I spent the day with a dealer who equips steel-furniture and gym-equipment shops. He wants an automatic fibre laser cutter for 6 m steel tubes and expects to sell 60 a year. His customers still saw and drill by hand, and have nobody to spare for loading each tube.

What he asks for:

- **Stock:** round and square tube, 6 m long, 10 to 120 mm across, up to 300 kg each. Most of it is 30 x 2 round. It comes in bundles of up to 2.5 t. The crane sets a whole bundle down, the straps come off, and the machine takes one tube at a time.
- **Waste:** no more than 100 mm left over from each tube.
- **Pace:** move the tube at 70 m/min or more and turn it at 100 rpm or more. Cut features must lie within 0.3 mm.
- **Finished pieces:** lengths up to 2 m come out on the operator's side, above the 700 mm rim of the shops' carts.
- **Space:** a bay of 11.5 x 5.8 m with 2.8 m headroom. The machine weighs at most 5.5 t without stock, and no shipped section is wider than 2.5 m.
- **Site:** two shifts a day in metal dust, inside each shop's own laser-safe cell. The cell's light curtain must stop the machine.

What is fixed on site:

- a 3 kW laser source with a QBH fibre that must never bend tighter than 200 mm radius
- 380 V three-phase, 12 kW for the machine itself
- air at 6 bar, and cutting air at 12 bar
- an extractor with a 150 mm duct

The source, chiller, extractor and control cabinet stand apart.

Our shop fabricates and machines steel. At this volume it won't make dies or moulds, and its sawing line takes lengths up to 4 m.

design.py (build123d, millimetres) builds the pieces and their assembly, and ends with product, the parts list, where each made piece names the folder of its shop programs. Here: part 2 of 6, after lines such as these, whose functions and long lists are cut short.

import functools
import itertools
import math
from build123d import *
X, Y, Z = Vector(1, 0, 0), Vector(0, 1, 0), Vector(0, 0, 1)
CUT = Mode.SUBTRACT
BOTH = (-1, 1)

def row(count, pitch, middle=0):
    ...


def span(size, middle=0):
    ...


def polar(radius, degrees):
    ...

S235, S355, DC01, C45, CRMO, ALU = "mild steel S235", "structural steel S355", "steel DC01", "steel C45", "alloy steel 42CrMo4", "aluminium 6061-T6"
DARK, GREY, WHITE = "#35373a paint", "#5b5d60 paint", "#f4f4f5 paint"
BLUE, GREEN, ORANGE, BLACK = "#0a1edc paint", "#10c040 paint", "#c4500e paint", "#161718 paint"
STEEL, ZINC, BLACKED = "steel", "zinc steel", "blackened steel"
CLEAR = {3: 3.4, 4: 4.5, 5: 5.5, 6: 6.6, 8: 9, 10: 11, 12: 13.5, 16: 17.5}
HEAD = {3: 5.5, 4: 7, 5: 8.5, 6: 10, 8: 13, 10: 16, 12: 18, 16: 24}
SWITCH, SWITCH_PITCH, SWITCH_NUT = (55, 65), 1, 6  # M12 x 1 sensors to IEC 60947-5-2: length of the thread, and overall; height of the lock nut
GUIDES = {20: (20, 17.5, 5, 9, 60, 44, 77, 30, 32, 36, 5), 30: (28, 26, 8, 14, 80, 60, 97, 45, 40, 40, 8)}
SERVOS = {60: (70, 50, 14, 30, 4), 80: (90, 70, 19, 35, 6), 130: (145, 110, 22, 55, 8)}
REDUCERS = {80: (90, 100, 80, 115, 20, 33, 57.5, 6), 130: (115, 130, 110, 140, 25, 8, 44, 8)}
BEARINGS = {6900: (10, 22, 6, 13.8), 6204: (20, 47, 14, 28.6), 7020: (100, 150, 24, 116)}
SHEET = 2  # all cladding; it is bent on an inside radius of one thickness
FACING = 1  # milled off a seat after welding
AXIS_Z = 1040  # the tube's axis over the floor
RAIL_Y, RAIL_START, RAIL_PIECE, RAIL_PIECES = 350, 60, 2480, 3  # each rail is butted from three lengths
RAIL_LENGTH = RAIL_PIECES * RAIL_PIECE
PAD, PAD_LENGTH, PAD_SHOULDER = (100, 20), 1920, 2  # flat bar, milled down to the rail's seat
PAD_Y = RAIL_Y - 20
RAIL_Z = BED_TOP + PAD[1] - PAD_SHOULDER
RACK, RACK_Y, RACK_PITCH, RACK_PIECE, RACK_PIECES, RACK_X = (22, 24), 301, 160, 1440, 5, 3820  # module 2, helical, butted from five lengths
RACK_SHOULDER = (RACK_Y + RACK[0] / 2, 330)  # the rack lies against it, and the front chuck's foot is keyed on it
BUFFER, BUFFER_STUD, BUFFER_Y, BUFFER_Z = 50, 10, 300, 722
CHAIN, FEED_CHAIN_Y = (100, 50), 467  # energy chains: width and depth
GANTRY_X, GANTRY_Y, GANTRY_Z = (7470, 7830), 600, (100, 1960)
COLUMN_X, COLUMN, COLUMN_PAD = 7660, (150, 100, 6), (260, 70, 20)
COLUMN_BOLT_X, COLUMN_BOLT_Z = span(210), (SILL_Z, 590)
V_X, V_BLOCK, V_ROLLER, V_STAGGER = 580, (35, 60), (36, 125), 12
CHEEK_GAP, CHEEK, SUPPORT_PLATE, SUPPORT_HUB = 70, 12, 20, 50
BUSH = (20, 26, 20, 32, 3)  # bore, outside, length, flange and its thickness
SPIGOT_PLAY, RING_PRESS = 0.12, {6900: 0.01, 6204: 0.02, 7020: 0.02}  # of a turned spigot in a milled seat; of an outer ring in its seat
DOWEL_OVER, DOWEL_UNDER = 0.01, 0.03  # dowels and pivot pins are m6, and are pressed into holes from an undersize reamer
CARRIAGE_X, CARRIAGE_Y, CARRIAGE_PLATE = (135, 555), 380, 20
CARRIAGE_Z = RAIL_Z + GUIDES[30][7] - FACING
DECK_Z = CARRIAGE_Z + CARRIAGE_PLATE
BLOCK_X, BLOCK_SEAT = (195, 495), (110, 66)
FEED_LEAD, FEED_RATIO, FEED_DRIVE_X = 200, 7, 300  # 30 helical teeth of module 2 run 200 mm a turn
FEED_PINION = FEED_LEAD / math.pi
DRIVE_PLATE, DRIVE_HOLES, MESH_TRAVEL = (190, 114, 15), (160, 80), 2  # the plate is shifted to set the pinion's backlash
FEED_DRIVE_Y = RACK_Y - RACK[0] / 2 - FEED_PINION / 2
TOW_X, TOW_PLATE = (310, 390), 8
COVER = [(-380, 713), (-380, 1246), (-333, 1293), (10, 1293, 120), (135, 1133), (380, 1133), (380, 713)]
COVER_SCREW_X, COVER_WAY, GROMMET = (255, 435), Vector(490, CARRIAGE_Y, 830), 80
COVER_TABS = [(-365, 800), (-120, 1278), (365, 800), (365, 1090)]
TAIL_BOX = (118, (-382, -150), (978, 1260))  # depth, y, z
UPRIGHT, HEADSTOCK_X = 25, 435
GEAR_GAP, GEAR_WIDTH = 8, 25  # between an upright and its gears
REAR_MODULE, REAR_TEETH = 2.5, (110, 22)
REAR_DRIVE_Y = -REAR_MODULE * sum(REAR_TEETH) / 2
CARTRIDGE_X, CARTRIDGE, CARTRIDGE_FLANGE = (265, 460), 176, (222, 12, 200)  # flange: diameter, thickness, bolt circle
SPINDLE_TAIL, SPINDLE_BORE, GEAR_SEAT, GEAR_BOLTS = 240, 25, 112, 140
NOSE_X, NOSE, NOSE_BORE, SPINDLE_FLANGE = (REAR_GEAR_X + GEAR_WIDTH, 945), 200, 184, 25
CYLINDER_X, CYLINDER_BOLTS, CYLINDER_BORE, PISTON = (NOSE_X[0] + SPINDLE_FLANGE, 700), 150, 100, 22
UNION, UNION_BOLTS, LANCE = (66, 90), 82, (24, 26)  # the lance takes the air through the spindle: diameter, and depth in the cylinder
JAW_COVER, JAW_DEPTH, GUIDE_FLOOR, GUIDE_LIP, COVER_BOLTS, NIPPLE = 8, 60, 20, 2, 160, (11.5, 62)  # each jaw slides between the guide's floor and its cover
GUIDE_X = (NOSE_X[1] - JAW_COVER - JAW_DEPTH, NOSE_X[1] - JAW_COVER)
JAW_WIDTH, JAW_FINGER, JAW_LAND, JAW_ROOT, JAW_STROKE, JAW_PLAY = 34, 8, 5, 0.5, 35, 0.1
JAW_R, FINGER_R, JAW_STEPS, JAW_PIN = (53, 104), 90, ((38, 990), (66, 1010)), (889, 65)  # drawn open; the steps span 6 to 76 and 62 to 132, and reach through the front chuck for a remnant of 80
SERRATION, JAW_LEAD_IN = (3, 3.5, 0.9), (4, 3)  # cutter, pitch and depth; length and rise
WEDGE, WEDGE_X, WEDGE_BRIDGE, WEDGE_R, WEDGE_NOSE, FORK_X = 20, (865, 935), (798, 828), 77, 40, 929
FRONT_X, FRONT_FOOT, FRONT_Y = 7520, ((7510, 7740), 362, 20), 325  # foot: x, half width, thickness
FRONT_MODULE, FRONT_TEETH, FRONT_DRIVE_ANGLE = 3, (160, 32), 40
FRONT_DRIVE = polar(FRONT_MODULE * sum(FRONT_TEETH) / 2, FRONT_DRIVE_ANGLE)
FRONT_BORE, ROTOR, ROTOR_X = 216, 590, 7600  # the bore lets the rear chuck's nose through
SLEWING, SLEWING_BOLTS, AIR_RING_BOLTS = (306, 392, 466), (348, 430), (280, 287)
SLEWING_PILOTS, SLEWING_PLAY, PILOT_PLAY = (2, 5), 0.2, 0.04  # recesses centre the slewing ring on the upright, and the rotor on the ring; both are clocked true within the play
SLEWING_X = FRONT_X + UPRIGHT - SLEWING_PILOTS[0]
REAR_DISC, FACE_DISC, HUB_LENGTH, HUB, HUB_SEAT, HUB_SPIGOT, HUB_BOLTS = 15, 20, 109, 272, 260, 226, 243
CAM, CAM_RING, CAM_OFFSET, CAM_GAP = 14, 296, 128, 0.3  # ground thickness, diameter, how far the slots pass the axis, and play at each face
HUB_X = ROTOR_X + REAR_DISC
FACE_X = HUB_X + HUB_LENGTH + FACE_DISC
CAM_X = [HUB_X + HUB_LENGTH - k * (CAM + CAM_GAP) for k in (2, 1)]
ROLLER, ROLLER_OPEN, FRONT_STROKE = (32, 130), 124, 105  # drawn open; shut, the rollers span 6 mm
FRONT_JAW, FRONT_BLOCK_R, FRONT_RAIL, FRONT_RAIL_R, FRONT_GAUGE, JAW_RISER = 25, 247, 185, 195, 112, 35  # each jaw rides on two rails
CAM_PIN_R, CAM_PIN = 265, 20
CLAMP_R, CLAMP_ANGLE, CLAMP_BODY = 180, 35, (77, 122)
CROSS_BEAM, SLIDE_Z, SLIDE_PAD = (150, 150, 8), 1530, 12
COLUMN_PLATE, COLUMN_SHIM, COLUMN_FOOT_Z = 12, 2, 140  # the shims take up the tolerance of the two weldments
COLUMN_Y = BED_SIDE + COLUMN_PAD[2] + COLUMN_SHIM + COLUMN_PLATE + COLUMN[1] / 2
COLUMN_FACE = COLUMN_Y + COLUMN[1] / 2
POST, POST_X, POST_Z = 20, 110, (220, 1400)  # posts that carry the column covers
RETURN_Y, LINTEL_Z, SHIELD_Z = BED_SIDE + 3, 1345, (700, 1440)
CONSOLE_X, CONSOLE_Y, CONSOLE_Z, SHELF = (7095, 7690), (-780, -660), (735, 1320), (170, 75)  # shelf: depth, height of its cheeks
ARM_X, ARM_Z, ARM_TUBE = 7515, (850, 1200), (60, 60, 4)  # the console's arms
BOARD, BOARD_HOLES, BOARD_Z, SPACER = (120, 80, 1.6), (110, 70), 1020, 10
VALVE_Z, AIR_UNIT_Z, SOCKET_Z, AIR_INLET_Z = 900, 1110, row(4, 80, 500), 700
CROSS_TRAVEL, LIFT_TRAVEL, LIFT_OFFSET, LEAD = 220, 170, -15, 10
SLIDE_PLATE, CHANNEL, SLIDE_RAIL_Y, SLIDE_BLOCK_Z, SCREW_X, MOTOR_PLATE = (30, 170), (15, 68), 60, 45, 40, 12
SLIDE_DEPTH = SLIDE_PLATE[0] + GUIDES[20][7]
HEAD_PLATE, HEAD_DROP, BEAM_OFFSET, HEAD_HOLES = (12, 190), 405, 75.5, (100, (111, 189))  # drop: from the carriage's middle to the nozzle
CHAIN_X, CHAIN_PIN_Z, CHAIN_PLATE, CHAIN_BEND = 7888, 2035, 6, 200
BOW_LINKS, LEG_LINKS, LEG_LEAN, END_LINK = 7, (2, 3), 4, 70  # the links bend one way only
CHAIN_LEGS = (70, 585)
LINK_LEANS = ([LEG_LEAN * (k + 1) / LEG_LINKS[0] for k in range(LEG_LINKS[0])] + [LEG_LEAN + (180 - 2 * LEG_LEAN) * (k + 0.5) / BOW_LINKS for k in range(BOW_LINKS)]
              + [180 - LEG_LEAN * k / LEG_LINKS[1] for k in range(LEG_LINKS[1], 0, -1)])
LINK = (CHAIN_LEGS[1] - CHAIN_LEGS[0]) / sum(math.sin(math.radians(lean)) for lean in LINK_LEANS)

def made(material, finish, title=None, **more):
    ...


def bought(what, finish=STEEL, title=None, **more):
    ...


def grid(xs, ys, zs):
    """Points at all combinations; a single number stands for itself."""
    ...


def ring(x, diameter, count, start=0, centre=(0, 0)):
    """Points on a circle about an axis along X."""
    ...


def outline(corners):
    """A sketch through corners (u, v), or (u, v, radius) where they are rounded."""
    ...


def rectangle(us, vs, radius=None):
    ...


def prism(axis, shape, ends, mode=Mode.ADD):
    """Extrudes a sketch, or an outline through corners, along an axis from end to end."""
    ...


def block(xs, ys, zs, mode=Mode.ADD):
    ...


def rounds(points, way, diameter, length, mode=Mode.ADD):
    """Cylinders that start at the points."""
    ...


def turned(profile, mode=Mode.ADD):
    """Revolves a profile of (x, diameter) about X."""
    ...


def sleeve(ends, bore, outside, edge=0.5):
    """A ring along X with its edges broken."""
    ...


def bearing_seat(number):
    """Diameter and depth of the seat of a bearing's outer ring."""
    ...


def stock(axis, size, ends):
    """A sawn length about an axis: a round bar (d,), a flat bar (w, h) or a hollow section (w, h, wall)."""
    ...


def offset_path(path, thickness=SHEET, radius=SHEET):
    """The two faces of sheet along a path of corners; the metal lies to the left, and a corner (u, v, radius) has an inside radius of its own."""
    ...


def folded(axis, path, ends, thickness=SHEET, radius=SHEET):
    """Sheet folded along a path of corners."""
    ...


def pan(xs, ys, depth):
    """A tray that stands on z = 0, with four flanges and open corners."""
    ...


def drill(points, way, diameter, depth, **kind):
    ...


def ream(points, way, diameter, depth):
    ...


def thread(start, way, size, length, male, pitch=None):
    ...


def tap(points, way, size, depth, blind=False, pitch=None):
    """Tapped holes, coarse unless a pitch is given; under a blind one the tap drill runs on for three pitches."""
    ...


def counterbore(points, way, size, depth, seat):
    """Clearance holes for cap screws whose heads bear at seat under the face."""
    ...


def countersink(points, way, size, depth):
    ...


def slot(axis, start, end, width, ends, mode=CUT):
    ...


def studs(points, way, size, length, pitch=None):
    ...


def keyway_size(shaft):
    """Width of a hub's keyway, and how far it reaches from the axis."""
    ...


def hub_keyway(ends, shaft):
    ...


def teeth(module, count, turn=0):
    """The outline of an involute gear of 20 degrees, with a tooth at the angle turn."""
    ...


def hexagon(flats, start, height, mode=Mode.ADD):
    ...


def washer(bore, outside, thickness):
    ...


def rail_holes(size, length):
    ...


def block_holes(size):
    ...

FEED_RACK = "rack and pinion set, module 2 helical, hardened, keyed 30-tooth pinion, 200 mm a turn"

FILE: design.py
@made(S235, BLACK)
def make_v_block():
    side, length = V_BLOCK
    with BuildPart() as vee:
        stock("x", (side, side), span(length))
        tap([(-V_STAGGER, 0, side / 2)], -Z, 12, side)
        tap([(V_STAGGER, side / 2, 0)], -Y, 12, side)
    return vee.part


STUD_ROLLER = "cantilever roller 36 x 125, nylon on two ball bearings, M12 stud"


@bought(STUD_ROLLER, STEEL, material="steel")
def make_v_roller_axle():
    with BuildPart() as axle:
        rounds((0, 0, 0), Z, 18, 2)
        rounds((0, 0, 0), Z, 12, V_ROLLER[1] - 4)
        rounds((0, 0, V_ROLLER[1] - 8), Z, 18, 4)
        studs([(0, 0, 0)], -Z, 12, 20)
    return axle.part


@bought(STUD_ROLLER, "#ccd2e4 plastic", material="PA6")
def make_v_roller():
    with BuildPart() as roller:
        rounds((0, 0, 2.1), Z, *V_ROLLER)
        fillet(roller.edges().sort_by(Axis.Z)[-1], 8)
        Hole(6.03)
        rounds((0, 0, V_ROLLER[1] - 8.1), Z, 18.5, 20, CUT)
    return roller.part


ACTUATOR = "servo electric cylinder, ball screw, 6 kN, 150 stroke, 400 W with brake and encoder"


@bought(ACTUATOR, BLACK, grams=6500)
def make_actuator_case():
    """Along X from its rear eye."""
    with BuildPart() as case:
        prism("y", [(-22, -22, 21), (30, -22), (30, 22), (-22, 22, 21)], span(CHEEK_GAP - 0.4))
        prism("x", rectangle(span(64), (-100, 32), 8), (30, 70))  # belt housing
        prism("x", rectangle(span(64), span(64), 8), (70, 280))
        prism("x", rectangle(span(60), span(60, -68), 8), (70, 220))  # motor
        rounds((0, -CHEEK_GAP, 0), Y, BUSH[0] + 0.06, 2 * CHEEK_GAP, CUT)
        rounds((280, 0, 0), -X, 25.06, 240, CUT)
    return case.part


@bought(ACTUATOR, STEEL, grams=1500)
def make_actuator_rod():
    """Along X to the eye of its clevis."""
    with BuildPart() as rod:
        rounds((-50, 0, 0), -X, 25, 272)
        prism("y", [(-58, -16), (16, -16, 15), (16, 16, 15), (-58, 16)], span(40))
        block((-46, 20), span(SUPPORT_PLATE + 0.4), span(40), CUT)
        rounds((0, -20, 0), Y, 16.06, 40, CUT)
    return rod.part


# ---------------------------------------------------------------- carriage and rear chuck

FEED_BLOCK_SCREWS = [Vector(x, y, 0) + p for x in BLOCK_X for y in span(2 * RAIL_Y) for p in grid(*block_holes(30), 0)]
FEED_REDUCER_SCREWS = [Vector(p.Y, p.Z, -DRIVE_PLATE[2]) for p in ring(0, REDUCERS[130][1], 4, 45)]
DRIVE_SCREWS = grid(span(DRIVE_HOLES[0]), span(DRIVE_HOLES[1]), 0)
DRIVE_AT = Vector(FEED_DRIVE_X, FEED_DRIVE_Y, 0)
STAY_X = SPINDLE_TAIL - UNION[1]
STAY_SCREWS = grid(STAY_X + 25, span(30), CARRIAGE_PLATE)
CARRIAGE_HOLES, GUIDE_HOLES = grid(BLOCK_X, span(400), 0), ring(GUIDE_X[1], 110, 4, 45)
SHELL_SCREWS = [(NOSE_X[0] + SPINDLE_FLANGE / 2, 22.5 + 45 * k) for k in range(8)] + [(GUIDE_X[0] - (GUIDE_FLOOR + GUIDE_LIP) / 2, 45 + 90 * k) for k in range(4)]
JAW_COVER_SCREWS = ring(NOSE_X[1], COVER_BOLTS, 4, 30) + ring(NOSE_X[1], COVER_BOLTS, 4, 60)
FOUR_WAYS = (0, 90, 180, 270)


def radial(x, diameter, degrees):
    """A point on a cylinder about X, and the way in from there."""
    return Vector(x, *polar(diameter / 2, degrees)), Vector(0, *polar(-1, degrees))


def swung(points, degrees):
    return [p.rotate(Axis.X, a) for a in degrees for p in points]


@made(S235, DARK)
def make_carriage_plate():
    window = REDUCERS[130][0] + 2 * MESH_TRAVEL + 3
    with BuildPart() as plate:
        block(CARRIAGE_X, span(2 * CARRIAGE_Y), (0, CARRIAGE_PLATE))
        for x, out in zip(BLOCK_X, BOTH):  # seats of the guide blocks, open to the corners
            for side in BOTH:
                prism("z", rectangle(span(2 * BLOCK_SEAT[0], x + out * BLOCK_SEAT[0] / 2), span(2 * BLOCK_SEAT[1], side * (RAIL_Y + BLOCK_SEAT[1] / 2)), 9), (0, FACING), CUT)
        prism("z", rectangle(span(window, FEED_DRIVE_X), span(window, FEED_DRIVE_Y), 6), (0, CARRIAGE_PLATE), CUT)
        drill(FEED_BLOCK_SCREWS, Z, CLEAR[8], CARRIAGE_PLATE)
        drill(CARRIAGE_HOLES, Z, 7, CARRIAGE_PLATE)  # they hold it on the mill
        drill([p + DRIVE_AT for p in DRIVE_SCREWS], Z, 10 + 2 * MESH_TRAVEL, CARRIAGE_PLATE)
        tap(STAY_SCREWS, -Z, 6, CARRIAGE_PLATE)
        for side in BOTH:
            tap(grid(COVER_SCREW_X, side * CARRIAGE_Y, CARRIAGE_PLATE / 2), -side * Y, 6, 12, blind=True)
    return plate.part


@made(S235, BLACKED)
def make_drive_plate():
    """It hangs under the carriage and carries the feed's reducer."""
    (length, width, thickness), pilot = DRIVE_PLATE, REDUCERS[130][2]
    with BuildPart() as plate:
        prism("z", rectangle(span(length), span(width), 8), (-thickness, 0))
        rounds((0, 0, 0), -Z, pilot + 26, thickness)
        rounds((0, 0, 0), -Z, pilot + PILOT_PLAY, thickness, CUT)
        counterbore(FEED_REDUCER_SCREWS, Z, 8, thickness, 8.5)
        tap(DRIVE_SCREWS, -Z, 10, thickness)
    return plate.part


@made(S235, DARK)
def make_headstock():
    deck = DECK_Z - AXIS_Z
    with BuildPart() as upright:
        prism("x", [(-240, deck), (135, deck), (135, 50, 30), (55, 125, 30), (-110, 125, 30), (-240, 60, 30)], (0, UPRIGHT))
        rounds((0, 0, 0), X, CARTRIDGE, UPRIGHT, CUT)
        rounds((0, 0, 0), X, CARTRIDGE_FLANGE[0] + 2, FACING, CUT)
        rounds((0, REAR_DRIVE_Y, 0), X, REDUCERS[80][2] + 0.04, UPRIGHT, CUT)
        tap(ring(0, CARTRIDGE_FLANGE[2], 6, 30), X, 8, UPRIGHT)
        drill(ring(0, REDUCERS[80][1], 4, 45, (REAR_DRIVE_Y, 0)), X, CLEAR[6], UPRIGHT)
    return upright.part


@made(S235, DARK)
def make_headstock_rib():
    with BuildPart() as rib:
        prism("y", [(0, 12), (0, 330), (-15, 330), (-150, 15), (-150, 0), (-12, 0)], span(12))
    return rib.part


@made(S235, DARK)
def make_tow_arm():
    with BuildPart() as arm:
        prism("z", rectangle(TOW_X, (CARRIAGE_Y - 50, FEED_CHAIN_Y + CHAIN[0] / 2), 8), (-TOW_PLATE, 0))
        drill(grid(TOW_X[1] - 30, span(60, FEED_CHAIN_Y), 0), -Z, CLEAR[6], TOW_PLATE)
    return arm.part


@bought("self-supporting energy chain 100 x 50, bend radius 240, 4.7 m, with two end brackets", "#2e3033 plastic", material="PA6")
def make_chain_end():
    width, depth = CHAIN
    with BuildPart() as end:
        block((-50, 30), span(width), (0, depth))
        block((-50, 30), span(width - 14), (8, depth - 4), CUT)
        tap(grid(0, span(60), 0), Z, 6, 8)
    return end.part


@bought(FEED_RACK, BLACKED, material="steel")
def make_feed_pinion():
    _, _, _, _, shaft, shoulder, end, _ = REDUCERS[130]
    hub, rim = 45, CARRIAGE_Z - RAIL_Z - RACK[1]
    with BuildPart() as pinion:
        turned([(shoulder, shaft), (shoulder, hub), (rim, hub), (rim, FEED_PINION - 0.5), (end - 1.5, FEED_PINION - 0.5), (end - 1.5, 36), (end + 0.5, 36), (end + 0.5, shaft)])
        hub_keyway((shoulder, end + 0.5), shaft)
    return pinion.part


@made(C45, BLACKED)
def make_cartridge():
    (a, b), (flange, thickness, bolts), (seat, width) = CARTRIDGE_X, CARTRIDGE_FLANGE, bearing_seat(7020)
    face, fit = HEADSTOCK_X + FACING, CARTRIDGE - SPIGOT_PLAY
    with BuildPart() as cartridge:
        turned([(a, 170), (a + 1, 172), (face - thickness, 172), (face - thickness, flange), (face, flange), (face, fit), (b - 1, fit), (b, fit - 2),
                (b, seat + 1), (b - 0.5, seat), (b - width, seat), (b - width, 138), (a + width, 138), (a + width, seat), (a + 0.5, seat), (a, seat + 1)])
        drill(ring(face, bolts, 6, 30), -X, CLEAR[8], thickness)
    return cartridge.part


@made(C45, STEEL)
def make_spindle():
    seat, (back, front), fit = BEARINGS[7020][0], (NOSE_X[0], CYLINDER_X[0]), NOSE_BORE - 0.05
    with BuildPart() as spindle:
        turned([(SPINDLE_TAIL, seat - 3), (SPINDLE_TAIL + 1.5, seat), (CARTRIDGE_X[1], seat), (CARTRIDGE_X[1], GEAR_SEAT - 0.04), (back, GEAR_SEAT - 0.04), (back, fit), (front - 1, fit), (front, fit - 2),
                (front, SPINDLE_BORE), (SPINDLE_TAIL, SPINDLE_BORE)])
        thread((SPINDLE_TAIL, 0, 0), X, seat, CARTRIDGE_X[0] - SPINDLE_TAIL + 2, True, 2)
        tap(ring(front, GEAR_BOLTS, 6), -X, 8, SPINDLE_FLANGE)
        tap(ring(front, CYLINDER_BOLTS, 6, 30), -X, 8, SPINDLE_FLANGE)
        tap(ring(SPINDLE_TAIL, UNION_BOLTS, 4, 45), X, 6, 14, blind=True)
        for x, degrees in SHELL_SCREWS[:8]:
            point, way = radial(x, fit, degrees)
            tap([point], way, 6, 11, blind=True)
    return spindle.part


@bought("bearing locknut KM20, M100 x 2, with locking pin", BLACKED, material="steel")
def make_locknut():
    with BuildPart() as collar:
        turned([(0, 100), (0, 114), (-3, 130), (-18, 130), (-18, 100)])
        thread((0, 0, 0), -X, 100, 18, False, 2)
        with Locations(*[Rot(90 * k, 0, 0) * Pos(-9, 65, 0) for k in range(4)]):
            Box(18, 8, 10, mode=CUT)
    return collar.part


@made(C45, BLACKED)
def make_spindle_gear():
    with BuildPart() as gear:
        prism("x", teeth(REAR_MODULE, REAR_TEETH[0]), (0, GEAR_WIDTH))
        rounds((0, 0, 0), X, GEAR_SEAT, GEAR_WIDTH, CUT)
        counterbore(ring(0, GEAR_BOLTS, 6), X, 8, GEAR_WIDTH, 9)
    return gear.part


def chuck_pinion(module, count):
    shaft = REDUCERS[80][4]
    with BuildPart() as pinion:
        prism("x", teeth(module, count), (0, GEAR_WIDTH))
        rounds((0, 0, 0), X, shaft, GEAR_WIDTH, CUT)
        hub_keyway((0, GEAR_WIDTH), shaft)
    return pinion.part


@made(C45, BLACKED)
def make_rear_pinion():
    return chuck_pinion(REAR_MODULE, REAR_TEETH[1])


@made(S235, ZINC)
def make_end_washer():
    with BuildPart() as disc:
        rounds((0, 0, 0), X, 32, 3)
        drill([(0, 0, 0)], X, CLEAR[6], 3)
    return disc.part


TWIN_CYLINDER = "rotating twin-piston air cylinder, bore 100, stroke 35, with check valves"
CHAMBER = PISTON + JAW_STROKE
CHAMBERS = (CYLINDER_X[0] + 30, CYLINDER_X[1] - 10 - CHAMBER)  # where each begins


@bought(TWIN_CYLINDER, "aluminium", grams=3800)
def make_chuck_cylinder():
    a, b = CYLINDER_X
    with BuildPart() as body:
        turned([(a, LANCE[0] + 0.06), (a, 170), (a + 12, 170), (a + 12, 130), (b - 4, 130), (b, 122), (b, 14.06), (CHAMBERS[1], 14.06), (CHAMBERS[1], 8.06), (a + LANCE[1] + 1, 8.06), (a + LANCE[1] + 1, LANCE[0] + 0.06)])
        rounds(grid(CHAMBERS, 0, 0), X, CYLINDER_BORE, CHAMBER, CUT)
        drill(ring(a, CYLINDER_BOLTS, 6, 30), X, CLEAR[8], 12)
    return body.part


@bought(TWIN_CYLINDER, STEEL, grams=650)
def make_outer_piston():
    start, end = CHAMBERS[1] + JAW_STROKE, WEDGE_BRIDGE[0]
    with BuildPart() as piston:
        rounds((start, 0, 0), X, CYLINDER_BORE - 0.1, PISTON)
        rounds((start, 0, 0), X, 14, end - start)
        studs([(end, 0, 0)], X, 14, 26)
        for side in BOTH:  # spanner flats
            block((end - 18, end - 4), span(14), (side * 6, side * 7), CUT)
        rounds((start, 0, 0), X, 8.06, WEDGE_BRIDGE[1] - start, CUT)
    return piston.part


@bought(TWIN_CYLINDER, STEEL, grams=600)
def make_inner_piston():
    start, stud = CHAMBERS[0] + JAW_STROKE, 16
    with BuildPart() as piston:
        rounds((start, 0, 0), X, CYLINDER_BORE - 0.1, PISTON)
        rounds((start, 0, 0), X, 8, WEDGE_X[0] - start)
        studs([(WEDGE_X[0], 0, 0)], X, 8, stud)
        prism("x", [polar(4 / math.sqrt(3), 60 * k) for k in range(6)], (WEDGE_X[0] + stud - 4, WEDGE_X[0] + stud), CUT)  # a key screws the rod into its wedge
    return piston.part


WEDGE_FRONT = [(WEDGE_X[0], WEDGE_R, 5), (WEDGE_X[1] - WEDGE_NOSE, WEDGE_R, 8), (WEDGE_X[1], WEDGE_R - WEDGE_NOSE, 5)]


def wedge(half):
    """A plate with two slots at 45 degrees: drawn back, they pull the jaws' pins inward."""
    x, r = JAW_PIN
    prism("y", half + [(u, -z, radius) for u, z, radius in half[::-1]], span(WEDGE))
    for side in BOTH:
        slot("y", (x, side * r), (x + JAW_STROKE, side * (r - JAW_STROKE)), 10.2, span(WEDGE))


@made(CRMO, BLACKED)
def make_inner_wedge():
    with BuildPart() as plate:
        wedge(WEDGE_FRONT)
        drill([(WEDGE_X[1], 0, 0)], -X, 6, WEDGE_X[1] - WEDGE_X[0] - 20)  # way for the key
        tap([(WEDGE_X[0], 0, 0)], X, 8, 20, blind=True)
    return plate.part


@made(CRMO, BLACKED)
def make_outer_wedge():
    (back, bridge), gap = WEDGE_BRIDGE, WEDGE / 2 + 1
    with BuildPart() as plate:
        wedge([(back, 35, 5), *WEDGE_FRONT, (WEDGE_X[1], gap, 3), (bridge, gap, 3)])
        tap([(back, 0, 0)], X, 14, bridge - back)
    return plate.part


@made(C45, STEEL)
def make_jaw_guide():
    (floor, face), back, shoulder, fit = GUIDE_X, GUIDE_X[0] - GUIDE_FLOOR, GUIDE_X[0] - GUIDE_LIP, NOSE_BORE - SPIGOT_PLAY
    with BuildPart() as guide:
        turned([(back, fit - 1), (back + 0.5, fit), (shoulder, fit), (shoulder, NOSE - 1), (shoulder + 0.5, NOSE), (face - 0.5, NOSE), (face, NOSE - 1), (face, 0), (back, 0)])
        for degrees in FOUR_WAYS[:2]:
            prism("x", outline(rectangle(span(NOSE + 2), span(JAW_WIDTH + 2 * JAW_PLAY))).rotate(Axis.Z, degrees), GUIDE_X, CUT)  # ways of the jaws
            prism("x", outline(rectangle(span(2 * WEDGE_R + 10), span(WEDGE + 1), 4.5)).rotate(Axis.Z, degrees), (back, floor), CUT)  # room for the wedges
        for degrees in FOUR_WAYS:  # the jaws' pins are pressed in through these
            mouth, way = swung([Vector(JAW_PIN[0], 0.41 * NOSE, JAW_PIN[1]), -Y], [degrees])
            drill([mouth], way, 11, 0.41 * NOSE - JAW_WIDTH / 2)
        tap([p - X * JAW_COVER for p in JAW_COVER_SCREWS], -X, 6, 14, blind=True)
        drill(GUIDE_HOLES, -X, 7, face - back)  # they hold it on the mill
        for x, degrees in SHELL_SCREWS[8:]:
            point, way = radial(x, fit, degrees)
            tap([point], way, 6, 11, blind=True)
    return guide.part


NIPPLES = swung([Vector(NOSE_X[1], *NIPPLE)], FOUR_WAYS)


@made(C45, STEEL)
def make_jaw_cover():
    ends = (GUIDE_X[1], NOSE_X[1])
    with BuildPart() as cover:
        rounds((ends[0], 0, 0), X, NOSE, JAW_COVER)
        for degrees in FOUR_WAYS:
            slot("x", polar(JAW_R[0] - JAW_STROKE - 1, degrees), polar(FINGER_R - 1, degrees), JAW_FINGER + 1, ends)
        countersink(JAW_COVER_SCREWS, -X, 6, JAW_COVER)
        tap(NIPPLES, -X, 6, JAW_COVER)
    return cover.part


@bought("flush grease nipple DIN 3405, M6", ZINC, material="steel")
def make_grease_nipple():
    with BuildPart() as nipple:
        hexagon(7, 0, 3)
        studs([(0, 0, 0)], -Z, 6, 5)
        Hole(1)
    return nipple.part


FINGER_X = NOSE_X[1] + 1


@made(CRMO, STEEL)
def make_rear_jaw():
    (low, high), (pin_x, pin_r), ((r1, x1), (r2, x2)), (run, rise), (cutter, pitch, depth) = JAW_R, JAW_PIN, JAW_STEPS, JAW_LEAD_IN, SERRATION
    face, back = GUIDE_X[1] - JAW_PLAY, FINGER_R - 6
    finger = [(FORK_X, low), (FINGER_X, low, 4.5), (FINGER_X, r1), (x1 - run, r1), (x1, r1 + rise), (x1, r2, 4.5), (x2 - run, r2), (x2, r2 + rise), (x2, r2 + 10), (x1, back), (face, back, 4.5), (face, FINGER_R), (FORK_X, FINGER_R)]
    with BuildPart() as jaw:
        block((GUIDE_X[0] + JAW_PLAY, face), span(JAW_WIDTH), (low, high))
        prism("y", finger, span(JAW_FINGER))
        fillet([e for e in jaw.edges().filter_by(Axis.Z) if abs(e.center().X - face) < 0.01 and abs(abs(e.center().Y) - JAW_FINGER / 2) < 0.01], JAW_ROOT)
        for side in BOTH:  # narrow lands, so that four fingers shut on the thinnest stock
            block((FINGER_X, x1), (side * JAW_LAND / 2, side * JAW_FINGER), (0, r1 + 4), CUT)
        prism("z", rectangle((GUIDE_X[0] - 20, FORK_X), span(WEDGE + 0.4), 8.5), (0, NOSE), CUT)  # fork for the wedge
        for (r, x), count in zip(JAW_STEPS, (5, 3)):  # teeth
            drill(grid([x - run - pitch * (k + 0.7) for k in range(count)], -JAW_FINGER / 2, r + depth - cutter / 2), Y, cutter, JAW_FINGER)
        ream([(pin_x, -JAW_WIDTH / 2, pin_r)], Y, 10 - DOWEL_UNDER, JAW_WIDTH)
    return jaw.part


@made(S235, "#dcdde0 paint")
def make_nose_shell():
    with BuildPart() as shell:
        turned(sleeve((NOSE_X[0], GUIDE_X[0] - GUIDE_LIP), NOSE_BORE, NOSE))
        for x, degrees in SHELL_SCREWS:
            point, way = radial(x, NOSE, degrees)
            countersink([point], way, 6, 9)
    return shell.part


ROTARY_UNION = "rotary air union, four passages, 300 rpm, with a sealed four-bore lance for the cylinder"


@bought(ROTARY_UNION, STEEL, grams=1600)
def make_union_shaft():
    tip = CYLINDER_X[0] + LANCE[1] - SPINDLE_TAIL
    with BuildPart() as shaft:
        turned([(tip, 0), (tip, LANCE[0] - 2), (tip - 1, LANCE[0]), (0, LANCE[0]), (0, 96), (-8, 96), (-8, 36), (-70, 36), (-70, 44), (-76, 44), (-76, 0)])
        rounds(ring(tip, 13, 4), -X, 5, tip + 66, CUT)  # shut and open, for each piston
        drill(ring(0, UNION_BOLTS, 4, 45), -X, CLEAR[6], 8)
    return shaft.part


@bought(ROTARY_UNION, "aluminium", grams=600)
def make_union_body():
    diameter, length = UNION
    with BuildPart() as body:
        turned([(-8.1, 36.1), (-8.1, diameter), (-length, diameter), (-length, 0), (-76.1, 0), (-76.1, 44.1), (-69.9, 44.1), (-69.9, 36.1)])
        rounds(grid(row(4, 14, -42), diameter / 2 - 2, 0), Y, 11, 12)  # push-in fittings
        tap(grid(-length, span(30), 0), X, 6, 10)
    return body.part


@made(DC01, ZINC)
def make_union_stay():
    with BuildPart() as stay:
        folded("y", [(-SHEET, AXIS_Z - DECK_Z + 20), (-SHEET, 0), (40, 0)], span(56))
        drill(grid(25, span(30), 0), Z, CLEAR[6], SHEET)
        drill(grid(0, span(30), AXIS_Z - DECK_Z), -X, CLEAR[6], SHEET)
    return stay.part


def cover_outline():
    """The cover's section, outside the sheet, above the deck."""
    return offset_path([(y, max(z, DECK_Z), *radius) for y, z, *radius in COVER])[1]


@made(DC01, "#ececee paint")
def make_carriage_cover():
    with BuildPart() as cover:
        folded("x", COVER, (CARRIAGE_X[0] + SHEET, CARRIAGE_X[1] - SHEET))
        for side in BOTH:
            drill(grid(COVER_SCREW_X, side * CARRIAGE_Y, CARRIAGE_Z + CARRIAGE_PLATE / 2), side * Y, CLEAR[6], SHEET)
        drill([COVER_WAY], Y, GROMMET, SHEET)
    return cover.part


@bought("open rubber grommet for a hole of 80 in 2 mm sheet", "black rubber", material="rubber")
def make_cover_grommet():
    with BuildPart() as grommet:
        rounds((0, 0, 0), Z, GROMMET, SHEET)
        rounds((0, 0, 0), -Z, GROMMET + 4, 3)
        rounds((0, 0, SHEET), Z, GROMMET + 10, 4)
        rounds((0, 0, -3), Z, GROMMET - 12, SHEET + 7, CUT)
    return grommet.part


@made(DC01, "#ececee paint")
def make_cover_front():
    with BuildPart() as wall:
        prism("x", cover_outline(), (-SHEET, 0))
        rounds((0, 0, AXIS_Z), -X, NOSE + 20, SHEET, CUT)
    return wall.part


@made(DC01, "#ececee paint")
def make_cover_back():
    _, (y0, y1), (z0, z1) = TAIL_BOX
    with BuildPart() as wall:
        prism("x", cover_outline(), (0, SHEET))
        prism("x", rectangle((y0 + 25, y1 - 20), (z0 + 20, z1 - 40), 10), (0, SHEET), CUT)
        drill([Vector(0, y, z) for y, z in COVER_TABS], X, CLEAR[5], SHEET)
    return wall.part


@made(DC01, "#ececee paint")
def make_tail_box():
    """Room for the loop of the chuck motor's leads, with a vent in its top."""
    depth, ys, zs = TAIL_BOX
    with BuildPart() as box:
        pan(span(ys[1] - ys[0]), span(zs[1] - zs[0] - 14), depth)
        prism("y", rectangle(span(ys[1] - ys[0] - 50), (depth - 50, depth - 15), 5), (0, zs[1] - zs[0]), CUT)
    return box.part


# ---------------------------------------------------------------- front chuck


def cam_normal(r):
    """The angle of the cam slot's normal when the jaw's pin stands at r."""
    return -math.degrees(math.acos(CAM_OFFSET / r))


CAM_HOLES = [*ring(0, (CAM_RING + HUB_SEAT) / 2, 2, 65), *ring(0, (CAM_RING + HUB_SEAT) / 2, 2, 125)]
CAM_SWING = cam_normal(CAM_PIN_R - FRONT_STROKE) - cam_normal(CAM_PIN_R)
CAM_ALONG = Vector(*polar(1, cam_normal(CAM_PIN_R) + 90))
CAM_INNER = Vector(*polar(CAM_PIN_R - FRONT_STROKE, -CAM_SWING))
CLAMP_PIN = Vector(0, *polar(CLAMP_R, -CAM_SWING / 2))  # in the cylinder's axes, whose rod runs along Z
CLAMP_STROKE, CLAMP_LINE = -2 * CLAMP_PIN.Z, (CLAMP_R + CLAMP_PIN.Y) / 2
CLAMP_FRONT = CLAMP_PIN.Z - 22
CLAMP_SCREWS = grid(HUB_X + CLAMP_BODY[0], span(60, CLAMP_LINE), (CLAMP_FRONT - 14, CLAMP_FRONT - CLAMP_BODY[1] + 14))
STATOR_PORTS = swung([Vector(SLEWING_X, AIR_RING_BOLTS[0] / 2, 0)], row(4, 20))  # all on one side, so that no hose crosses the bore
ROTOR_PORTS = swung([Vector(ROTOR_X, AIR_RING_BOLTS[1] / 2 + 1, 0)], (-60, -45))  # in the cylinder's axes
FOOT_TOP = RAIL_Z - FACING + FRONT_FOOT[2]
FRONT_FOOT_SCREWS = grid([RAIL_START + RAIL_LENGTH + 40 + 80 * k for k in range(3)], span(2 * RAIL_Y), FOOT_TOP)
FOOT_HOLES = grid(span(150, sum(FRONT_FOOT[0]) / 2 + 20), span(480), FOOT_TOP)
DRUM_SCREWS = [(x, 30 + 120 * k) for x in (ROTOR_X + REAR_DISC / 2, FACE_X - FACE_DISC / 2) for k in range(3)]
RISER_SCREWS = grid(0, span(GUIDES[20][9], FRONT_BLOCK_R), span(GUIDES[20][8]))
JAW_SCREWS = [p + Z * v for v in span(FRONT_GAUGE) for p in RISER_SCREWS]

@made(S235, DARK)
def make_chuck_foot():
    (xs, half, _), zs = FRONT_FOOT, (RAIL_Z - FACING, FOOT_TOP)
    with BuildPart() as foot:
        prism("z", rectangle(xs, span(2 * half), 6), zs)
        prism("z", rectangle((FRONT_X + 70, xs[1] - 40), span(400), 30), zs, CUT)  # dust falls through
        for side in BOTH:  # seats on the pads
            block(xs, (side * (PAD_Y - PAD[0] / 2 - 5), side * half), (zs[0], RAIL_Z), CUT)
        block(xs, (RACK_SHOULDER[0] - PILOT_PLAY, RACK_SHOULDER[1] + PILOT_PLAY), (RAIL_Z, RAIL_Z + PAD_SHOULDER + 0.5), CUT)
        drill(FRONT_FOOT_SCREWS, -Z, CLEAR[8], FRONT_FOOT[2])
        drill(FOOT_HOLES, -Z, 7, FRONT_FOOT[2])  # they hold it on the mill
    return foot.part


@made(S235, DARK)
def make_chuck_upright():
    low, y = FOOT_TOP - AXIS_Z, FRONT_Y
    with BuildPart() as upright:
        prism("x", [(-y, low), (y, low), (y, 215, 30), (270, 270, 30), (-120, 270, 30), (-y, 65, 30)], (0, UPRIGHT))
        rounds((0, 0, 0), X, FRONT_BORE + 8, UPRIGHT, CUT)
        rounds((UPRIGHT, 0, 0), -X, SLEWING[1] + SLEWING_PLAY, SLEWING_PILOTS[0], CUT)
        rounds((0, *FRONT_DRIVE), X, REDUCERS[80][2] + 0.04, UPRIGHT, CUT)
        drill(ring(0, SLEWING_BOLTS[0], 12, 15), X, CLEAR[10], UPRIGHT)
        drill(ring(0, AIR_RING_BOLTS[0], 4, 45) + ring(0, REDUCERS[80][1], 4, 45, FRONT_DRIVE), X, CLEAR[6], UPRIGHT)
        drill([p - X * SLEWING_X for p in STATOR_PORTS], X, 18, UPRIGHT)  # air hoses
        tap(grid(0, span(2 * BUFFER_Y), BUFFER_Z - AXIS_Z), X, BUFFER_STUD, UPRIGHT)
    return upright.part


@made(S235, DARK)
def make_chuck_rib():
    with BuildPart() as rib:
        prism("y", [(0, 12), (0, 380), (15, 380), (185, 15), (185, 0), (12, 0)], span(12))
    return rib.part


SLEWING_RING = "sealed four-point slewing bearing 306 x 486 x 57 with centring diameters, outer teeth module 3 x 160"


@bought(SLEWING_RING, BLACKED, material="steel")
def make_slewing_inner_ring():
    a, (bore, race, _) = FRONT_X + UPRIGHT, SLEWING
    with BuildPart() as inner:
        turned([(SLEWING_X, bore), (SLEWING_X, race), (a + 22, race), (a + 28, race + 12), (a + 34, race), (ROTOR_X - GEAR_GAP, race), (ROTOR_X - GEAR_GAP, bore)])
        tap(ring(SLEWING_X, SLEWING_BOLTS[0], 12, 15), X, 10, 25)
    return inner.part


@bought(SLEWING_RING, BLACKED, material="steel")
def make_slewing_gear_ring():
    a, (_, race, outside) = FRONT_X + UPRIGHT, SLEWING
    with BuildPart() as outer:
        prism("x", teeth(FRONT_MODULE, FRONT_TEETH[0], FRONT_DRIVE_ANGLE), (a + GEAR_GAP, a + GEAR_GAP + GEAR_WIDTH))
        rounds((ROTOR_X, 0, 0), -X, outside, 30)
        turned([(a, 0), (a, race + 0.1), (a + 22, race + 0.1), (a + 28, race + 12.1), (a + 34, race + 0.1), (ROTOR_X, race + 0.1), (ROTOR_X, 0)], CUT)
        tap(ring(ROTOR_X, SLEWING_BOLTS[1], 12), -X, 8, 20)
    return outer.part


AIR_RING = "hollow rotary air union, bore 216, four passages"


@bought(AIR_RING, "aluminium", grams=2200)
def make_air_ring_stator():
    with BuildPart() as stator:
        turned(sleeve((SLEWING_X, ROTOR_X - 12.2), 260.1, 300))
        tap(ring(SLEWING_X, AIR_RING_BOLTS[0], 4, 45), X, 6, 16)
    return stator.part


@bought(AIR_RING, STEEL, grams=4500)
def make_air_ring_rotor():
    a = FRONT_X + UPRIGHT + 2
    with BuildPart() as rotor:
        turned([(a, FRONT_BORE), (a, 260), (ROTOR_X - 12, 260), (ROTOR_X - 12, 302), (ROTOR_X, 302), (ROTOR_X, FRONT_BORE)])
        tap(ring(ROTOR_X, AIR_RING_BOLTS[1], 4, 10), -X, 5, 12)
    return rotor.part


@made(C45, BLACKED)
def make_front_pinion():
    return chuck_pinion(FRONT_MODULE, FRONT_TEETH[1])


def rim_holes(screws):
    for x, degrees in screws:
        point, way = radial(x, ROTOR, degrees)
        tap([point], way, 4, 9, blind=True)


@made(ALU, "#55575a anodised aluminium")
def make_rear_disc():
    cylinders, thickness = (CLAMP_ANGLE, CLAMP_ANGLE + 90), REAR_DISC + SLEWING_PILOTS[1]
    with BuildPart() as disc:
        rounds((HUB_X, 0, 0), -X, ROTOR, thickness)
        rounds((HUB_X, 0, 0), -X, HUB_SPIGOT, thickness, CUT)
        rounds((ROTOR_X, 0, 0), -X, SLEWING[2] + SLEWING_PLAY, SLEWING_PILOTS[1], CUT)
        counterbore(ring(HUB_X, SLEWING_BOLTS[1], 12), -X, 8, REAR_DISC, 8.5)
        drill(ring(HUB_X, HUB_BOLTS, 8, 22.5), -X, CLEAR[8], REAR_DISC)
        drill(ring(ROTOR_X, HUB_BOLTS, 8, 22.5), X, HEAD[8] + 1, 8.5, flat=True)
        drill(ring(HUB_X, AIR_RING_BOLTS[1], 4, 10), -X, CLEAR[5], REAR_DISC)
        drill([p + X * REAR_DISC for p in swung(ROTOR_PORTS, cylinders)], -X, 10, REAR_DISC)  # air hoses
        tap([p - X * CLAMP_BODY[0] for p in swung(CLAMP_SCREWS, cylinders)], -X, 6, thickness)
        rim_holes(DRUM_SCREWS[:3])
    return disc.part


@made(ALU, "#55575a anodised aluminium")
def make_rotor_hub():
    a, b, step, spigot, seat = HUB_X, HUB_X + HUB_LENGTH, CAM_X[0] - CAM_GAP, HUB_SPIGOT - SPIGOT_PLAY, HUB_SEAT - 0.15
    with BuildPart() as hub:
        turned([(a - 4, spigot - 1), (a - 3.5, spigot), (a, spigot), (a, HUB), (step, HUB), (step, seat), (b - 0.5, seat), (b, seat - 1), (b, spigot), (b + 3.5, spigot), (b + 4, spigot - 1),
                (b + 4, FRONT_BORE), (a - 4, FRONT_BORE)])
        tap(ring(a, HUB_BOLTS, 8, 22.5), X, 8, 18, blind=True)
        tap(ring(b, HUB_BOLTS, 8), -X, 8, 18, blind=True)
    return hub.part


CLAMP_CYLINDER = "compact air cylinder, bore 63, stroke 80, with a hardened slotted rod eye and check valves"


@bought(CLAMP_CYLINDER, "aluminium", grams=1100)
def make_clamp_cylinder():
    side, length = CLAMP_BODY
    centre = HUB_X + side / 2
    with BuildPart() as body:
        prism("z", rectangle(span(side, centre), span(side, CLAMP_LINE), 5), (CLAMP_FRONT - length, CLAMP_FRONT))
        rounds((centre, CLAMP_LINE, CLAMP_FRONT), -Z, 20.06, length - 4, CUT)
        counterbore(CLAMP_SCREWS, -X, 6, side, 9)
    return body.part


@bought(CLAMP_CYLINDER, STEEL, grams=500)
def make_clamp_rod():
    """The cam ring's pin slides in the eye, so that the rod is loaded along its axis only."""
    centre, eye = HUB_X + CLAMP_BODY[0] / 2, CLAMP_PIN.Z
    with BuildPart() as rod:
        rounds((centre, CLAMP_LINE, eye - 15), -Z, 20, CLAMP_BODY[1])
        prism("x", rectangle(span(42, CLAMP_LINE), span(38, eye), 8), span(24, centre))
        slot("x", (CLAMP_PIN.Y - 0.5, eye), (CLAMP_R + 0.5, eye), CAM_PIN + 0.1, span(24, centre))
    return rod.part


@made(C45, BLACKED)
def make_cam_ring():
    """Its two slots move a pair of jaws alike; the lug carries the cylinder's pin."""
    lug, outer = CLAMP_PIN.rotate(Axis.X, CLAMP_ANGLE), Vector(CAM_PIN_R, 0) + CAM_ALONG
    with BuildPart() as cam:
        rounds((0, 0, 0), X, CAM_RING, CAM)
        slot("x", (0.75 * lug.Y, 0.75 * lug.Z), (lug.Y, lug.Z), CAM_PIN + 28, (0, CAM), Mode.ADD)
        for side in BOTH:
            root, start, end = (tuple(p * side)[:2] for p in (CAM_INNER - CAM_ALONG * 40, CAM_INNER - CAM_ALONG, outer))
            slot("x", root, end, CAM_PIN + 28, (0, CAM), Mode.ADD)
            slot("x", start, end, CAM_PIN + 0.2, (0, CAM))
        rounds((0, 0, 0), X, HUB_SEAT, CAM, CUT)
        ream([lug], X, CAM_PIN - DOWEL_UNDER, CAM)
        drill(CAM_HOLES, X, 5.5, CAM)  # they hold it on the mill
    return cam.part


@made(ALU, "#55575a anodised aluminium")
def make_face_disc():
    back = FACE_X - FACE_DISC
    with BuildPart() as disc:
        rounds((back, 0, 0), X, ROTOR, FACE_DISC)
        rounds((back, 0, 0), X, HUB_SPIGOT, FACE_DISC, CUT)
        for degrees in FOUR_WAYS:
            slot("x", polar(CAM_PIN_R - FRONT_STROKE - 1, degrees), polar(CAM_PIN_R + 1, degrees), CAM_PIN + 4, (back, FACE_X))
        counterbore(ring(FACE_X, HUB_BOLTS, 8), -X, 8, FACE_DISC, 9)
        tap(swung(grid(FACE_X, [FRONT_RAIL_R + r for r in rail_holes(20, FRONT_RAIL)], span(FRONT_GAUGE)), FOUR_WAYS), -X, 5, FACE_DISC)
        rim_holes(DRUM_SCREWS[3:])
    return disc.part


@made(S235, BLACKED)
def make_front_jaw():
    r, end, gap, half = ROLLER_OPEN, FRONT_BLOCK_R + 39, ROLLER[1] / 2 + 0.5, 80
    flank = [(r + 20, gap, 3), (r - 12, gap), (r - 12, half, 5), (end, half, 10)]
    with BuildPart() as jaw:
        prism("x", flank + [(c[0], -c[1], *c[2:]) for c in flank[::-1]], (0, FRONT_JAW))
        prism("x", rectangle((r + 42, FRONT_BLOCK_R - 35), span(2 * half - 44), 12), (0, FRONT_JAW), CUT)  # lightening
        drill(JAW_SCREWS, X, CLEAR[5], FRONT_JAW)
        ream([(0, CAM_PIN_R, 0)], X, CAM_PIN - DOWEL_UNDER, FRONT_JAW)
        for side in BOTH:
            ream([(FRONT_JAW / 2, r, side * half)], -side * Z, 10, half - gap)
    return jaw.part


@made(ALU, "aluminium")
def make_jaw_riser():
    with BuildPart() as riser:
        stock("y", (JAW_RISER, 45), span(52, FRONT_BLOCK_R))
        drill([p - X * JAW_RISER / 2 for p in RISER_SCREWS], X, CLEAR[5], JAW_RISER)
    return riser.part


@made(C45, STEEL)
def make_jaw_roller():
    (diameter, length), (seat, width) = ROLLER, bearing_seat(6900)
    half = [(length / 2 - width, 18), (length / 2 - width, seat), (length / 2 - 0.5, seat), (length / 2, seat + 1), (length / 2, diameter - 2), (length / 2 - 1, diameter)]
    with BuildPart() as roller:
        turned([(-x, d) for x, d in half[::-1]] + half)
    return roller.part


@made(DC01, GREY)
def make_rotor_drum():
    with BuildPart() as drum:
        rounds((ROTOR_X, 0, 0), X, ROTOR + 0.4 + 2 * SHEET, FACE_X - ROTOR_X)
        rounds((ROTOR_X, 0, 0), X, ROTOR + 0.4, FACE_X - ROTOR_X, CUT)
        block((ROTOR_X, FACE_X), (0, ROTOR), (-0.4, 0), CUT)  # seam
        for x, degrees in DRUM_SCREWS:
            point, way = radial(x, ROTOR + 0.4 + 2 * SHEET, degrees)
            drill([point], way, CLEAR[4], SHEET + 0.5)
    return drum.part


# ---------------------------------------------------------------- gantry frame

COLUMN_Z = (COLUMN_FOOT_Z, SLIDE_Z - CROSS_BEAM[1] / 2)
SHIELD_X = COLUMN_X + COLUMN[0] / 2
SHIELD_SCREW_Z = (SHIELD_Z[0] + 40, SHIELD_Z[1] - 40)
BOARD_SCREWS = grid(span(BOARD_HOLES[0], COLUMN_X), -COLUMN_FACE, span(BOARD_HOLES[1], BOARD_Z))
VALVE_SCREWS = grid(COLUMN_X, COLUMN_FACE, span(180, VALVE_Z))
AIR_UNIT_SCREWS = grid(span(100, COLUMN_X), COLUMN_FACE, AIR_UNIT_Z)
PAD_SCREWS = grid(0, span(40), row(3, 100))


def column(side):
    """About its own axis; the side's wiring is screwed to its outer face."""
    centre = Vector(COLUMN_X, side * COLUMN_Y, 0)
    with BuildPart() as tube:
        stock("z", COLUMN, COLUMN_Z)
        tap(grid(COLUMN[0] / 2, 0, SHIELD_SCREW_Z), -X, 6, COLUMN[2])
        tap([p - centre for p in (BOARD_SCREWS if side < 0 else VALVE_SCREWS + AIR_UNIT_SCREWS)], -side * Y, 3 if side < 0 else 5, COLUMN[2])
    return tube.part


@made(S235, DARK)
def make_front_column():
    return column(-1)


@made(S235, DARK)
def make_back_column():
    return column(1)


def column_plate(thickness):
    with BuildPart() as plate:
        prism("y", rectangle(span(COLUMN_PAD[0]), span(COLUMN_PAD[1]), 5), (0, thickness))
        drill(grid(COLUMN_BOLT_X, 0, 0), Y, CLEAR[16], thickness)
    return plate.part


@made(S235, DARK)
def make_column_plate():
    return column_plate(COLUMN_PLATE)


@made(DC01, ZINC)
def make_column_shim():
    return column_plate(COLUMN_SHIM)


@made(S235, DARK)
def make_cross_beam():
    with BuildPart() as beam:
        stock("y", CROSS_BEAM, span(2 * COLUMN_FACE))
    return beam.part


@made(S235, DARK)
def make_slide_pad():
    with BuildPart() as pad:
        prism("x", rectangle(span(120), span(CROSS_TRAVEL + 170), 5), (-SLIDE_PAD, 0))
        tap(PAD_SCREWS, -X, 8, SLIDE_PAD)
    return pad.part


@made(S235, DARK)
def make_cover_post():
    length = GANTRY_Y - SHEET - COLUMN_FACE
    with BuildPart() as post:
        stock("z", (POST,), (0, length))
        tap([(0, 0, length)], -Z, 6, 14, blind=True)
    return post.part


@made(S235, DARK)
def make_console_bracket():
    with BuildPart() as bracket:
        prism("y", rectangle((-ARM_TUBE[0] / 2 - 5, COLUMN_X - ARM_X), span(ARM_TUBE[1] + 10), 5), (-COLUMN_PLATE, 0))
        rounds((0, 0, 0), -Y, 40, COLUMN_PLATE, CUT)  # cable way
    return bracket.part


@made(S235, WHITE)
def make_console_arm():
    with BuildPart() as arm:
        stock("y", ARM_TUBE, (CONSOLE_Y[1] + COLUMN_PLATE, -COLUMN_FACE - COLUMN_PLATE))
    return arm.part


ARM_SCREWS = grid(span(38), 0, span(38))


@made(S235, WHITE)
def make_arm_flange():
    with BuildPart() as flange:
        prism("y", rectangle(span(ARM_TUBE[0]), span(ARM_TUBE[1]), 8), (0, COLUMN_PLATE))
        rounds((0, 0, 0), Y, 32, COLUMN_PLATE, CUT)  # cable way
        tap(ARM_SCREWS, Y, 6, COLUMN_PLATE)
    return flange.part


# ---------------------------------------------------------------- head slides

SLIDE_BLOCKS = grid(SLIDE_DEPTH, span(2 * SLIDE_RAIL_Y), span(2 * SLIDE_BLOCK_Z))
CARRIER_SCREWS = [b + p for b in SLIDE_BLOCKS for p in grid(0, *block_holes(20)[::-1])] + grid(SLIDE_DEPTH, span(40), span(24))
CROSS_SCREWS = [Vector(0, p.Z, p.Y) for p in CARRIER_SCREWS]
MOTOR_PLATE_SCREWS = grid(SLIDE_PLATE[0] / 2, (-74, -46, 46, 74), 0)
SCREW_SEAT, NUT_BLOCK, SCREW_KEY = 9, (52, 40), (3, 6.4)


def slide_end(travel):
    return travel / 2 + 115


def rail_length(travel):
    return travel + 170


def support_screws(travel):
    """Four in the fixed bearing unit and two in the floating one."""
    return grid(CHANNEL[0], span(46), (travel / 2 + 51, travel / 2 + 64, -travel / 2 - 55))


def slide_plate(travel, fixings, size, seat):
    (thickness, width), ends = SLIDE_PLATE, (-rail_length(travel) / 2, slide_end(travel))
    with BuildPart() as plate:
        block((0, thickness), span(width), ends)
        block((CHANNEL[0], thickness), span(CHANNEL[1]), ends, CUT)
        for face in (CHANNEL[0], thickness):
            if points := [p + X * face for p in fixings if (abs(p.Y) < CHANNEL[1] / 2) == (face < thickness)]:
                counterbore(points, -X, size, face, face - seat)
        tap(grid(thickness, span(2 * SLIDE_RAIL_Y), rail_holes(20, rail_length(travel))), -X, 5, 14, blind=True)
        tap(support_screws(travel), -X, 5, CHANNEL[0])
        tap([p + Z * ends[1] for p in MOTOR_PLATE_SCREWS], -Z, 6, 16, blind=True)
    return plate.part


@made(ALU, "anodised aluminium")
def make_cross_plate():
    return slide_plate(CROSS_TRAVEL, PAD_SCREWS, 8, 6)


@made(ALU, "anodised aluminium")
def make_lift_plate():
    return slide_plate(LIFT_TRAVEL, CROSS_SCREWS, 5, SCREW_SEAT)


MOTOR_SCREWS = [Vector(SCREW_X + p.Y, p.Z, MOTOR_PLATE) for p in ring(0, SERVOS[60][0], 4, 45)]
HOME_SWITCH, HOME_REACH = Vector(SLIDE_DEPTH - 7, -SLIDE_RAIL_Y, 0), 28.5


@made(ALU, "anodised aluminium")
def make_motor_plate():
    half = SLIDE_PLATE[1] / 2
    with BuildPart() as plate:
        prism("z", [(0, -half), (68, -half, 5), (73, 35, 5), (30, half, 5), (0, half)], (0, MOTOR_PLATE))
        rounds((SCREW_X, 0, 0), Z, SERVOS[60][1] + 0.04, MOTOR_PLATE, CUT)
        drill(MOTOR_PLATE_SCREWS, Z, CLEAR[6], MOTOR_PLATE)
        tap(MOTOR_SCREWS, -Z, 4, MOTOR_PLATE)
        tap([HOME_SWITCH], Z, 12, MOTOR_PLATE, pitch=SWITCH_PITCH)
    return plate.part


BALL_SCREW = "ball screw set 16 x 10, keyed end, preloaded nut in its housing, bearing units BK12 and BF12, two stop rings"
STOP_RING, STOP_RING_LENGTHS = (16.5, 36), (14.5, 17.5)  # the nut meets them just beyond the ends of the travel


@bought(BALL_SCREW, STEEL, "Ball screw {}", material="steel")
def make_ball_screw(travel):
    end = travel / 2 + 45
    with BuildPart() as screw:
        rounds((SCREW_X, 0, -end), Z, 16, 2 * end - 0.1)
        rounds((SCREW_X, 0, -end - 14), Z, 10, end + slide_end(travel) - 8)
        rounds((SCREW_X, 0, 0), Z, 12, end + 33)
        rounds((SCREW_X, 0, end + 25.1), Z, 19, 7)  # locknut
        block(span(SCREW_KEY[0] - 0.04, SCREW_X), (0, SCREW_KEY[1] - 0.2), (slide_end(travel) - 35, slide_end(travel) - 23))  # parallel key, DIN 6885
    return screw.part


@bought(BALL_SCREW, STEEL, material="steel")
def make_ball_nut():
    width, length = NUT_BLOCK
    with BuildPart() as housing:
        block((SCREW_X - 20, SLIDE_DEPTH), span(width), span(length))
        rounds((SCREW_X, 0, -27), Z, 28, 57)
        prism("z", rectangle(span(38, SCREW_X), span(48), 14), (length / 2, length / 2 + 10))  # flange
        rounds((SCREW_X, 0, -27), Z, 16.06, 57, CUT)
        tap(CARRIER_SCREWS[-4:], -X, 5, 10)
    return housing.part


def screw_support(length, bore, holes):
    with BuildPart() as support:
        block((CHANNEL[0], CHANNEL[0] + 32), span(60), (0, length))
        block((CHANNEL[0], CHANNEL[0] + 43), span(34), (0, length))
        rounds((SCREW_X, 0, 0), Z, bore + 0.06, length, CUT)
        drill(grid(CHANNEL[0], span(46), holes), X, CLEAR[5], 32)
    return support.part


@bought(BALL_SCREW, BLACKED, material="steel")
def make_fixed_support():
    return screw_support(25, 12, (6, 19))


@bought(BALL_SCREW, BLACKED, material="steel")
def make_floating_support():
    return screw_support(20, 10, 10.1)


@bought(BALL_SCREW, "#c89a30 rubber", "Stop ring {}", material="rubber")
def make_stop_ring(length):
    """Polyurethane of 95 Shore A, bonded to a bearing unit."""
    return washer(*STOP_RING, length)


COUPLING_SCREW_Z = (-30, -10)


@bought("backlash-free jaw coupling 30 x 35, keyed bores 10 and 14", "aluminium", grams=60)
def make_jaw_coupling():
    width, reach = keyway_size(SERVOS[60][2])
    with BuildPart() as coupling:
        rounds((0, 0, -36), Z, 30, 35)
        rounds((0, 0, -36), Z, 10, 15, CUT)
        rounds((0, 0, -19), Z, 14, 18, CUT)
        block(span(width), (0, reach), (-19, 0), CUT)
        block(span(SCREW_KEY[0]), (0, SCREW_KEY[1]), (-36, -21), CUT)
        tap(grid(15, 0, COUPLING_SCREW_Z), -X, 4, 11)
    return coupling.part


HEAD_SCREWS = grid(0, span(HEAD_HOLES[0]), HEAD_HOLES[1])
BRACKET_SCREWS = grid(HEAD_PLATE[0] / 2, HEAD_PLATE[1] / 2, (-10, 45))


@made(ALU, "anodised aluminium")
def make_head_plate():
    (thickness, width), low = HEAD_PLATE, HEAD_HOLES[1][0] - HEAD_DROP - 15
    half = [(60, low, 5), (60, -150, 20), (width / 2, -85, 20), (width / 2, 85, 5)]
    with BuildPart() as plate:
        prism("x", half + [(-y, z, r) for y, z, r in half[::-1]], (0, thickness))
        counterbore([Vector(thickness, p.Y, p.Z) for p in CARRIER_SCREWS], -X, 5, thickness, 7)
        tap([p + Vector(thickness, 0, -HEAD_DROP) for p in HEAD_SCREWS], -X, 6, thickness)
        tap(BRACKET_SCREWS, -Y, 5, 12, blind=True)
    return plate.part


@bought("fibre laser cutting head 3 kW, QBH socket, 24 V focus drive, capacitive gap sensor", "#2b2c2e anodised aluminium", grams=3450)
def make_cutting_head():
    """Its back is at x = 0 and the nozzle's tip at z = 0."""
    with BuildPart() as head:
        prism("x", rectangle(span(120), (HEAD_HOLES[1][0] - 12, HEAD_HOLES[1][1] + 12), 4), (0, 12))
        prism("z", rectangle((0, 120), span(76), 6), (90, 245))  # focus unit and window drawers
        block((119, 120), span(50), (100, 118), CUT)
        for start, diameter, length in ((245, 60, 70), (315, 42, 49), (60, 56, 30), (12, 28, 14)):  # collimator, fibre socket, sensor, ceramic ring
            rounds((BEAM_OFFSET, 0, start), Z, diameter, length)
        with Locations((BEAM_OFFSET, 0, 26)):
            Cone(14, 26, 34, align=(Align.CENTER, Align.CENTER, Align.MIN))
        rounds(grid((30, 55, 100), 0, 225), Y, 14, 52)  # control plug and water
        rounds((BEAM_OFFSET, 0, 75), Y, 12, 44)  # cutting gas
        rounds((BEAM_OFFSET, 0, 12), Z, 11, 88, CUT)  # gas chamber, up to the protective window
        rounds((BEAM_OFFSET, 0, 75), Y, 6, 44, CUT)
        thread((BEAM_OFFSET, 0, 12), Z, 11, 8, False, 0.75)
        drill(HEAD_SCREWS, X, CLEAR[6], 12)
    return head.part


@bought("cutting nozzle 28 x 15, M11, orifice 1.5", "brass", material="copper")
def make_nozzle():
    with BuildPart() as nozzle:
        Cone(2.5, 14, 8, align=(Align.CENTER, Align.CENTER, Align.MIN))
        rounds((0, 0, 8), Z, 28, 4)
        studs([(0, 0, 12)], Z, 11, 5, 0.75)
        Hole(0.75)
    return nozzle.part


CHAIN_PINS = [(CHAIN_LEGS[1], CHAIN_PIN_Z - END_LINK)]
for pitch, lean in ((END_LINK, 0), *[(LINK, lean) for lean in LINK_LEANS], (END_LINK, 180)):
    CHAIN_PINS.append(tuple(a + b for a, b in zip(CHAIN_PINS[-1], polar(pitch, 90 + lean))))
CHAIN_SCREWS = [grid(span(60, CHAIN_X), y + CHAIN[1] / 2, (CHAIN_PINS[a][1] + CHAIN_PINS[b][1]) / 2) for y, a, b in ((CHAIN_LEGS[1], 0, 1), (CHAIN_LEGS[0], -1, -2))]
HOOD_CHAIN = "enclosed energy chain 100 x 50, bend radius 200, with end links"


def chain_link(pitch, holes):
    """From its pins at x = 0 to its eyes, about Z."""
    width, depth = CHAIN
    with BuildPart() as link:
        block((7, pitch - 7), span(depth), span(width))
        block((0, pitch), span(depth - 10), span(width - 14), CUT)
        for side in BOTH:
            face, seam, way = Vector(0, 0, side * width / 2), Vector(0, 0, side * (width / 2 - 3.5)), -side * Z
            rounds(face + X * pitch, way, depth + 0.4, 3.7, CUT)
            rounds(seam, way, depth + 0.4, 4, CUT)
            rounds(face, way, depth, 3.5)
            rounds(face, way, 16, 7)
            rounds(seam + X * pitch + way * 0.2, way, depth, 3.3)
            rounds(face + X * pitch, way, 16.3, 8, CUT)
        if holes:
            tap(grid(pitch / 2, -depth / 2, span(60)) + grid(pitch / 2, depth / 2 - 5, span(60)), Y, 6, 5)
    return link.part


@bought(HOOD_CHAIN, "#45474b plastic", material="PA6")
def make_chain_link():
    return chain_link(LINK, holes=False)


@bought(HOOD_CHAIN, "#45474b plastic", material="PA6")
def make_end_link():
    return chain_link(END_LINK, holes=True)


CROSS_X = SHIELD_X + SLIDE_PAD
HEAD_PLATE_AT = Vector(CROSS_X + 2 * SLIDE_DEPTH, 0, SLIDE_Z + LIFT_OFFSET)


@made(S235, DARK)
def make_chain_bracket():
    (a, b), x, low, z = span(CHAIN[0], CHAIN_X), HEAD_PLATE_AT.X, HEAD_PLATE_AT.Z - 25, CHAIN_SCREWS[1][0].Z
    with BuildPart() as bracket:
        prism("y", [(x - 8, low, 5), (x + 25, low, 5), (b, z - 40, 20), (b, z + 15, 5), (a, z + 15, 5), (a, z - 40, 20)], (HEAD_PLATE[1] / 2, HEAD_PLATE[1] / 2 + CHAIN_PLATE))
        drill([p + HEAD_PLATE_AT for p in BRACKET_SCREWS], Y, CLEAR[5], CHAIN_PLATE)
        drill(CHAIN_SCREWS[1], Y, CLEAR[6], CHAIN_PLATE)
    return bracket.part
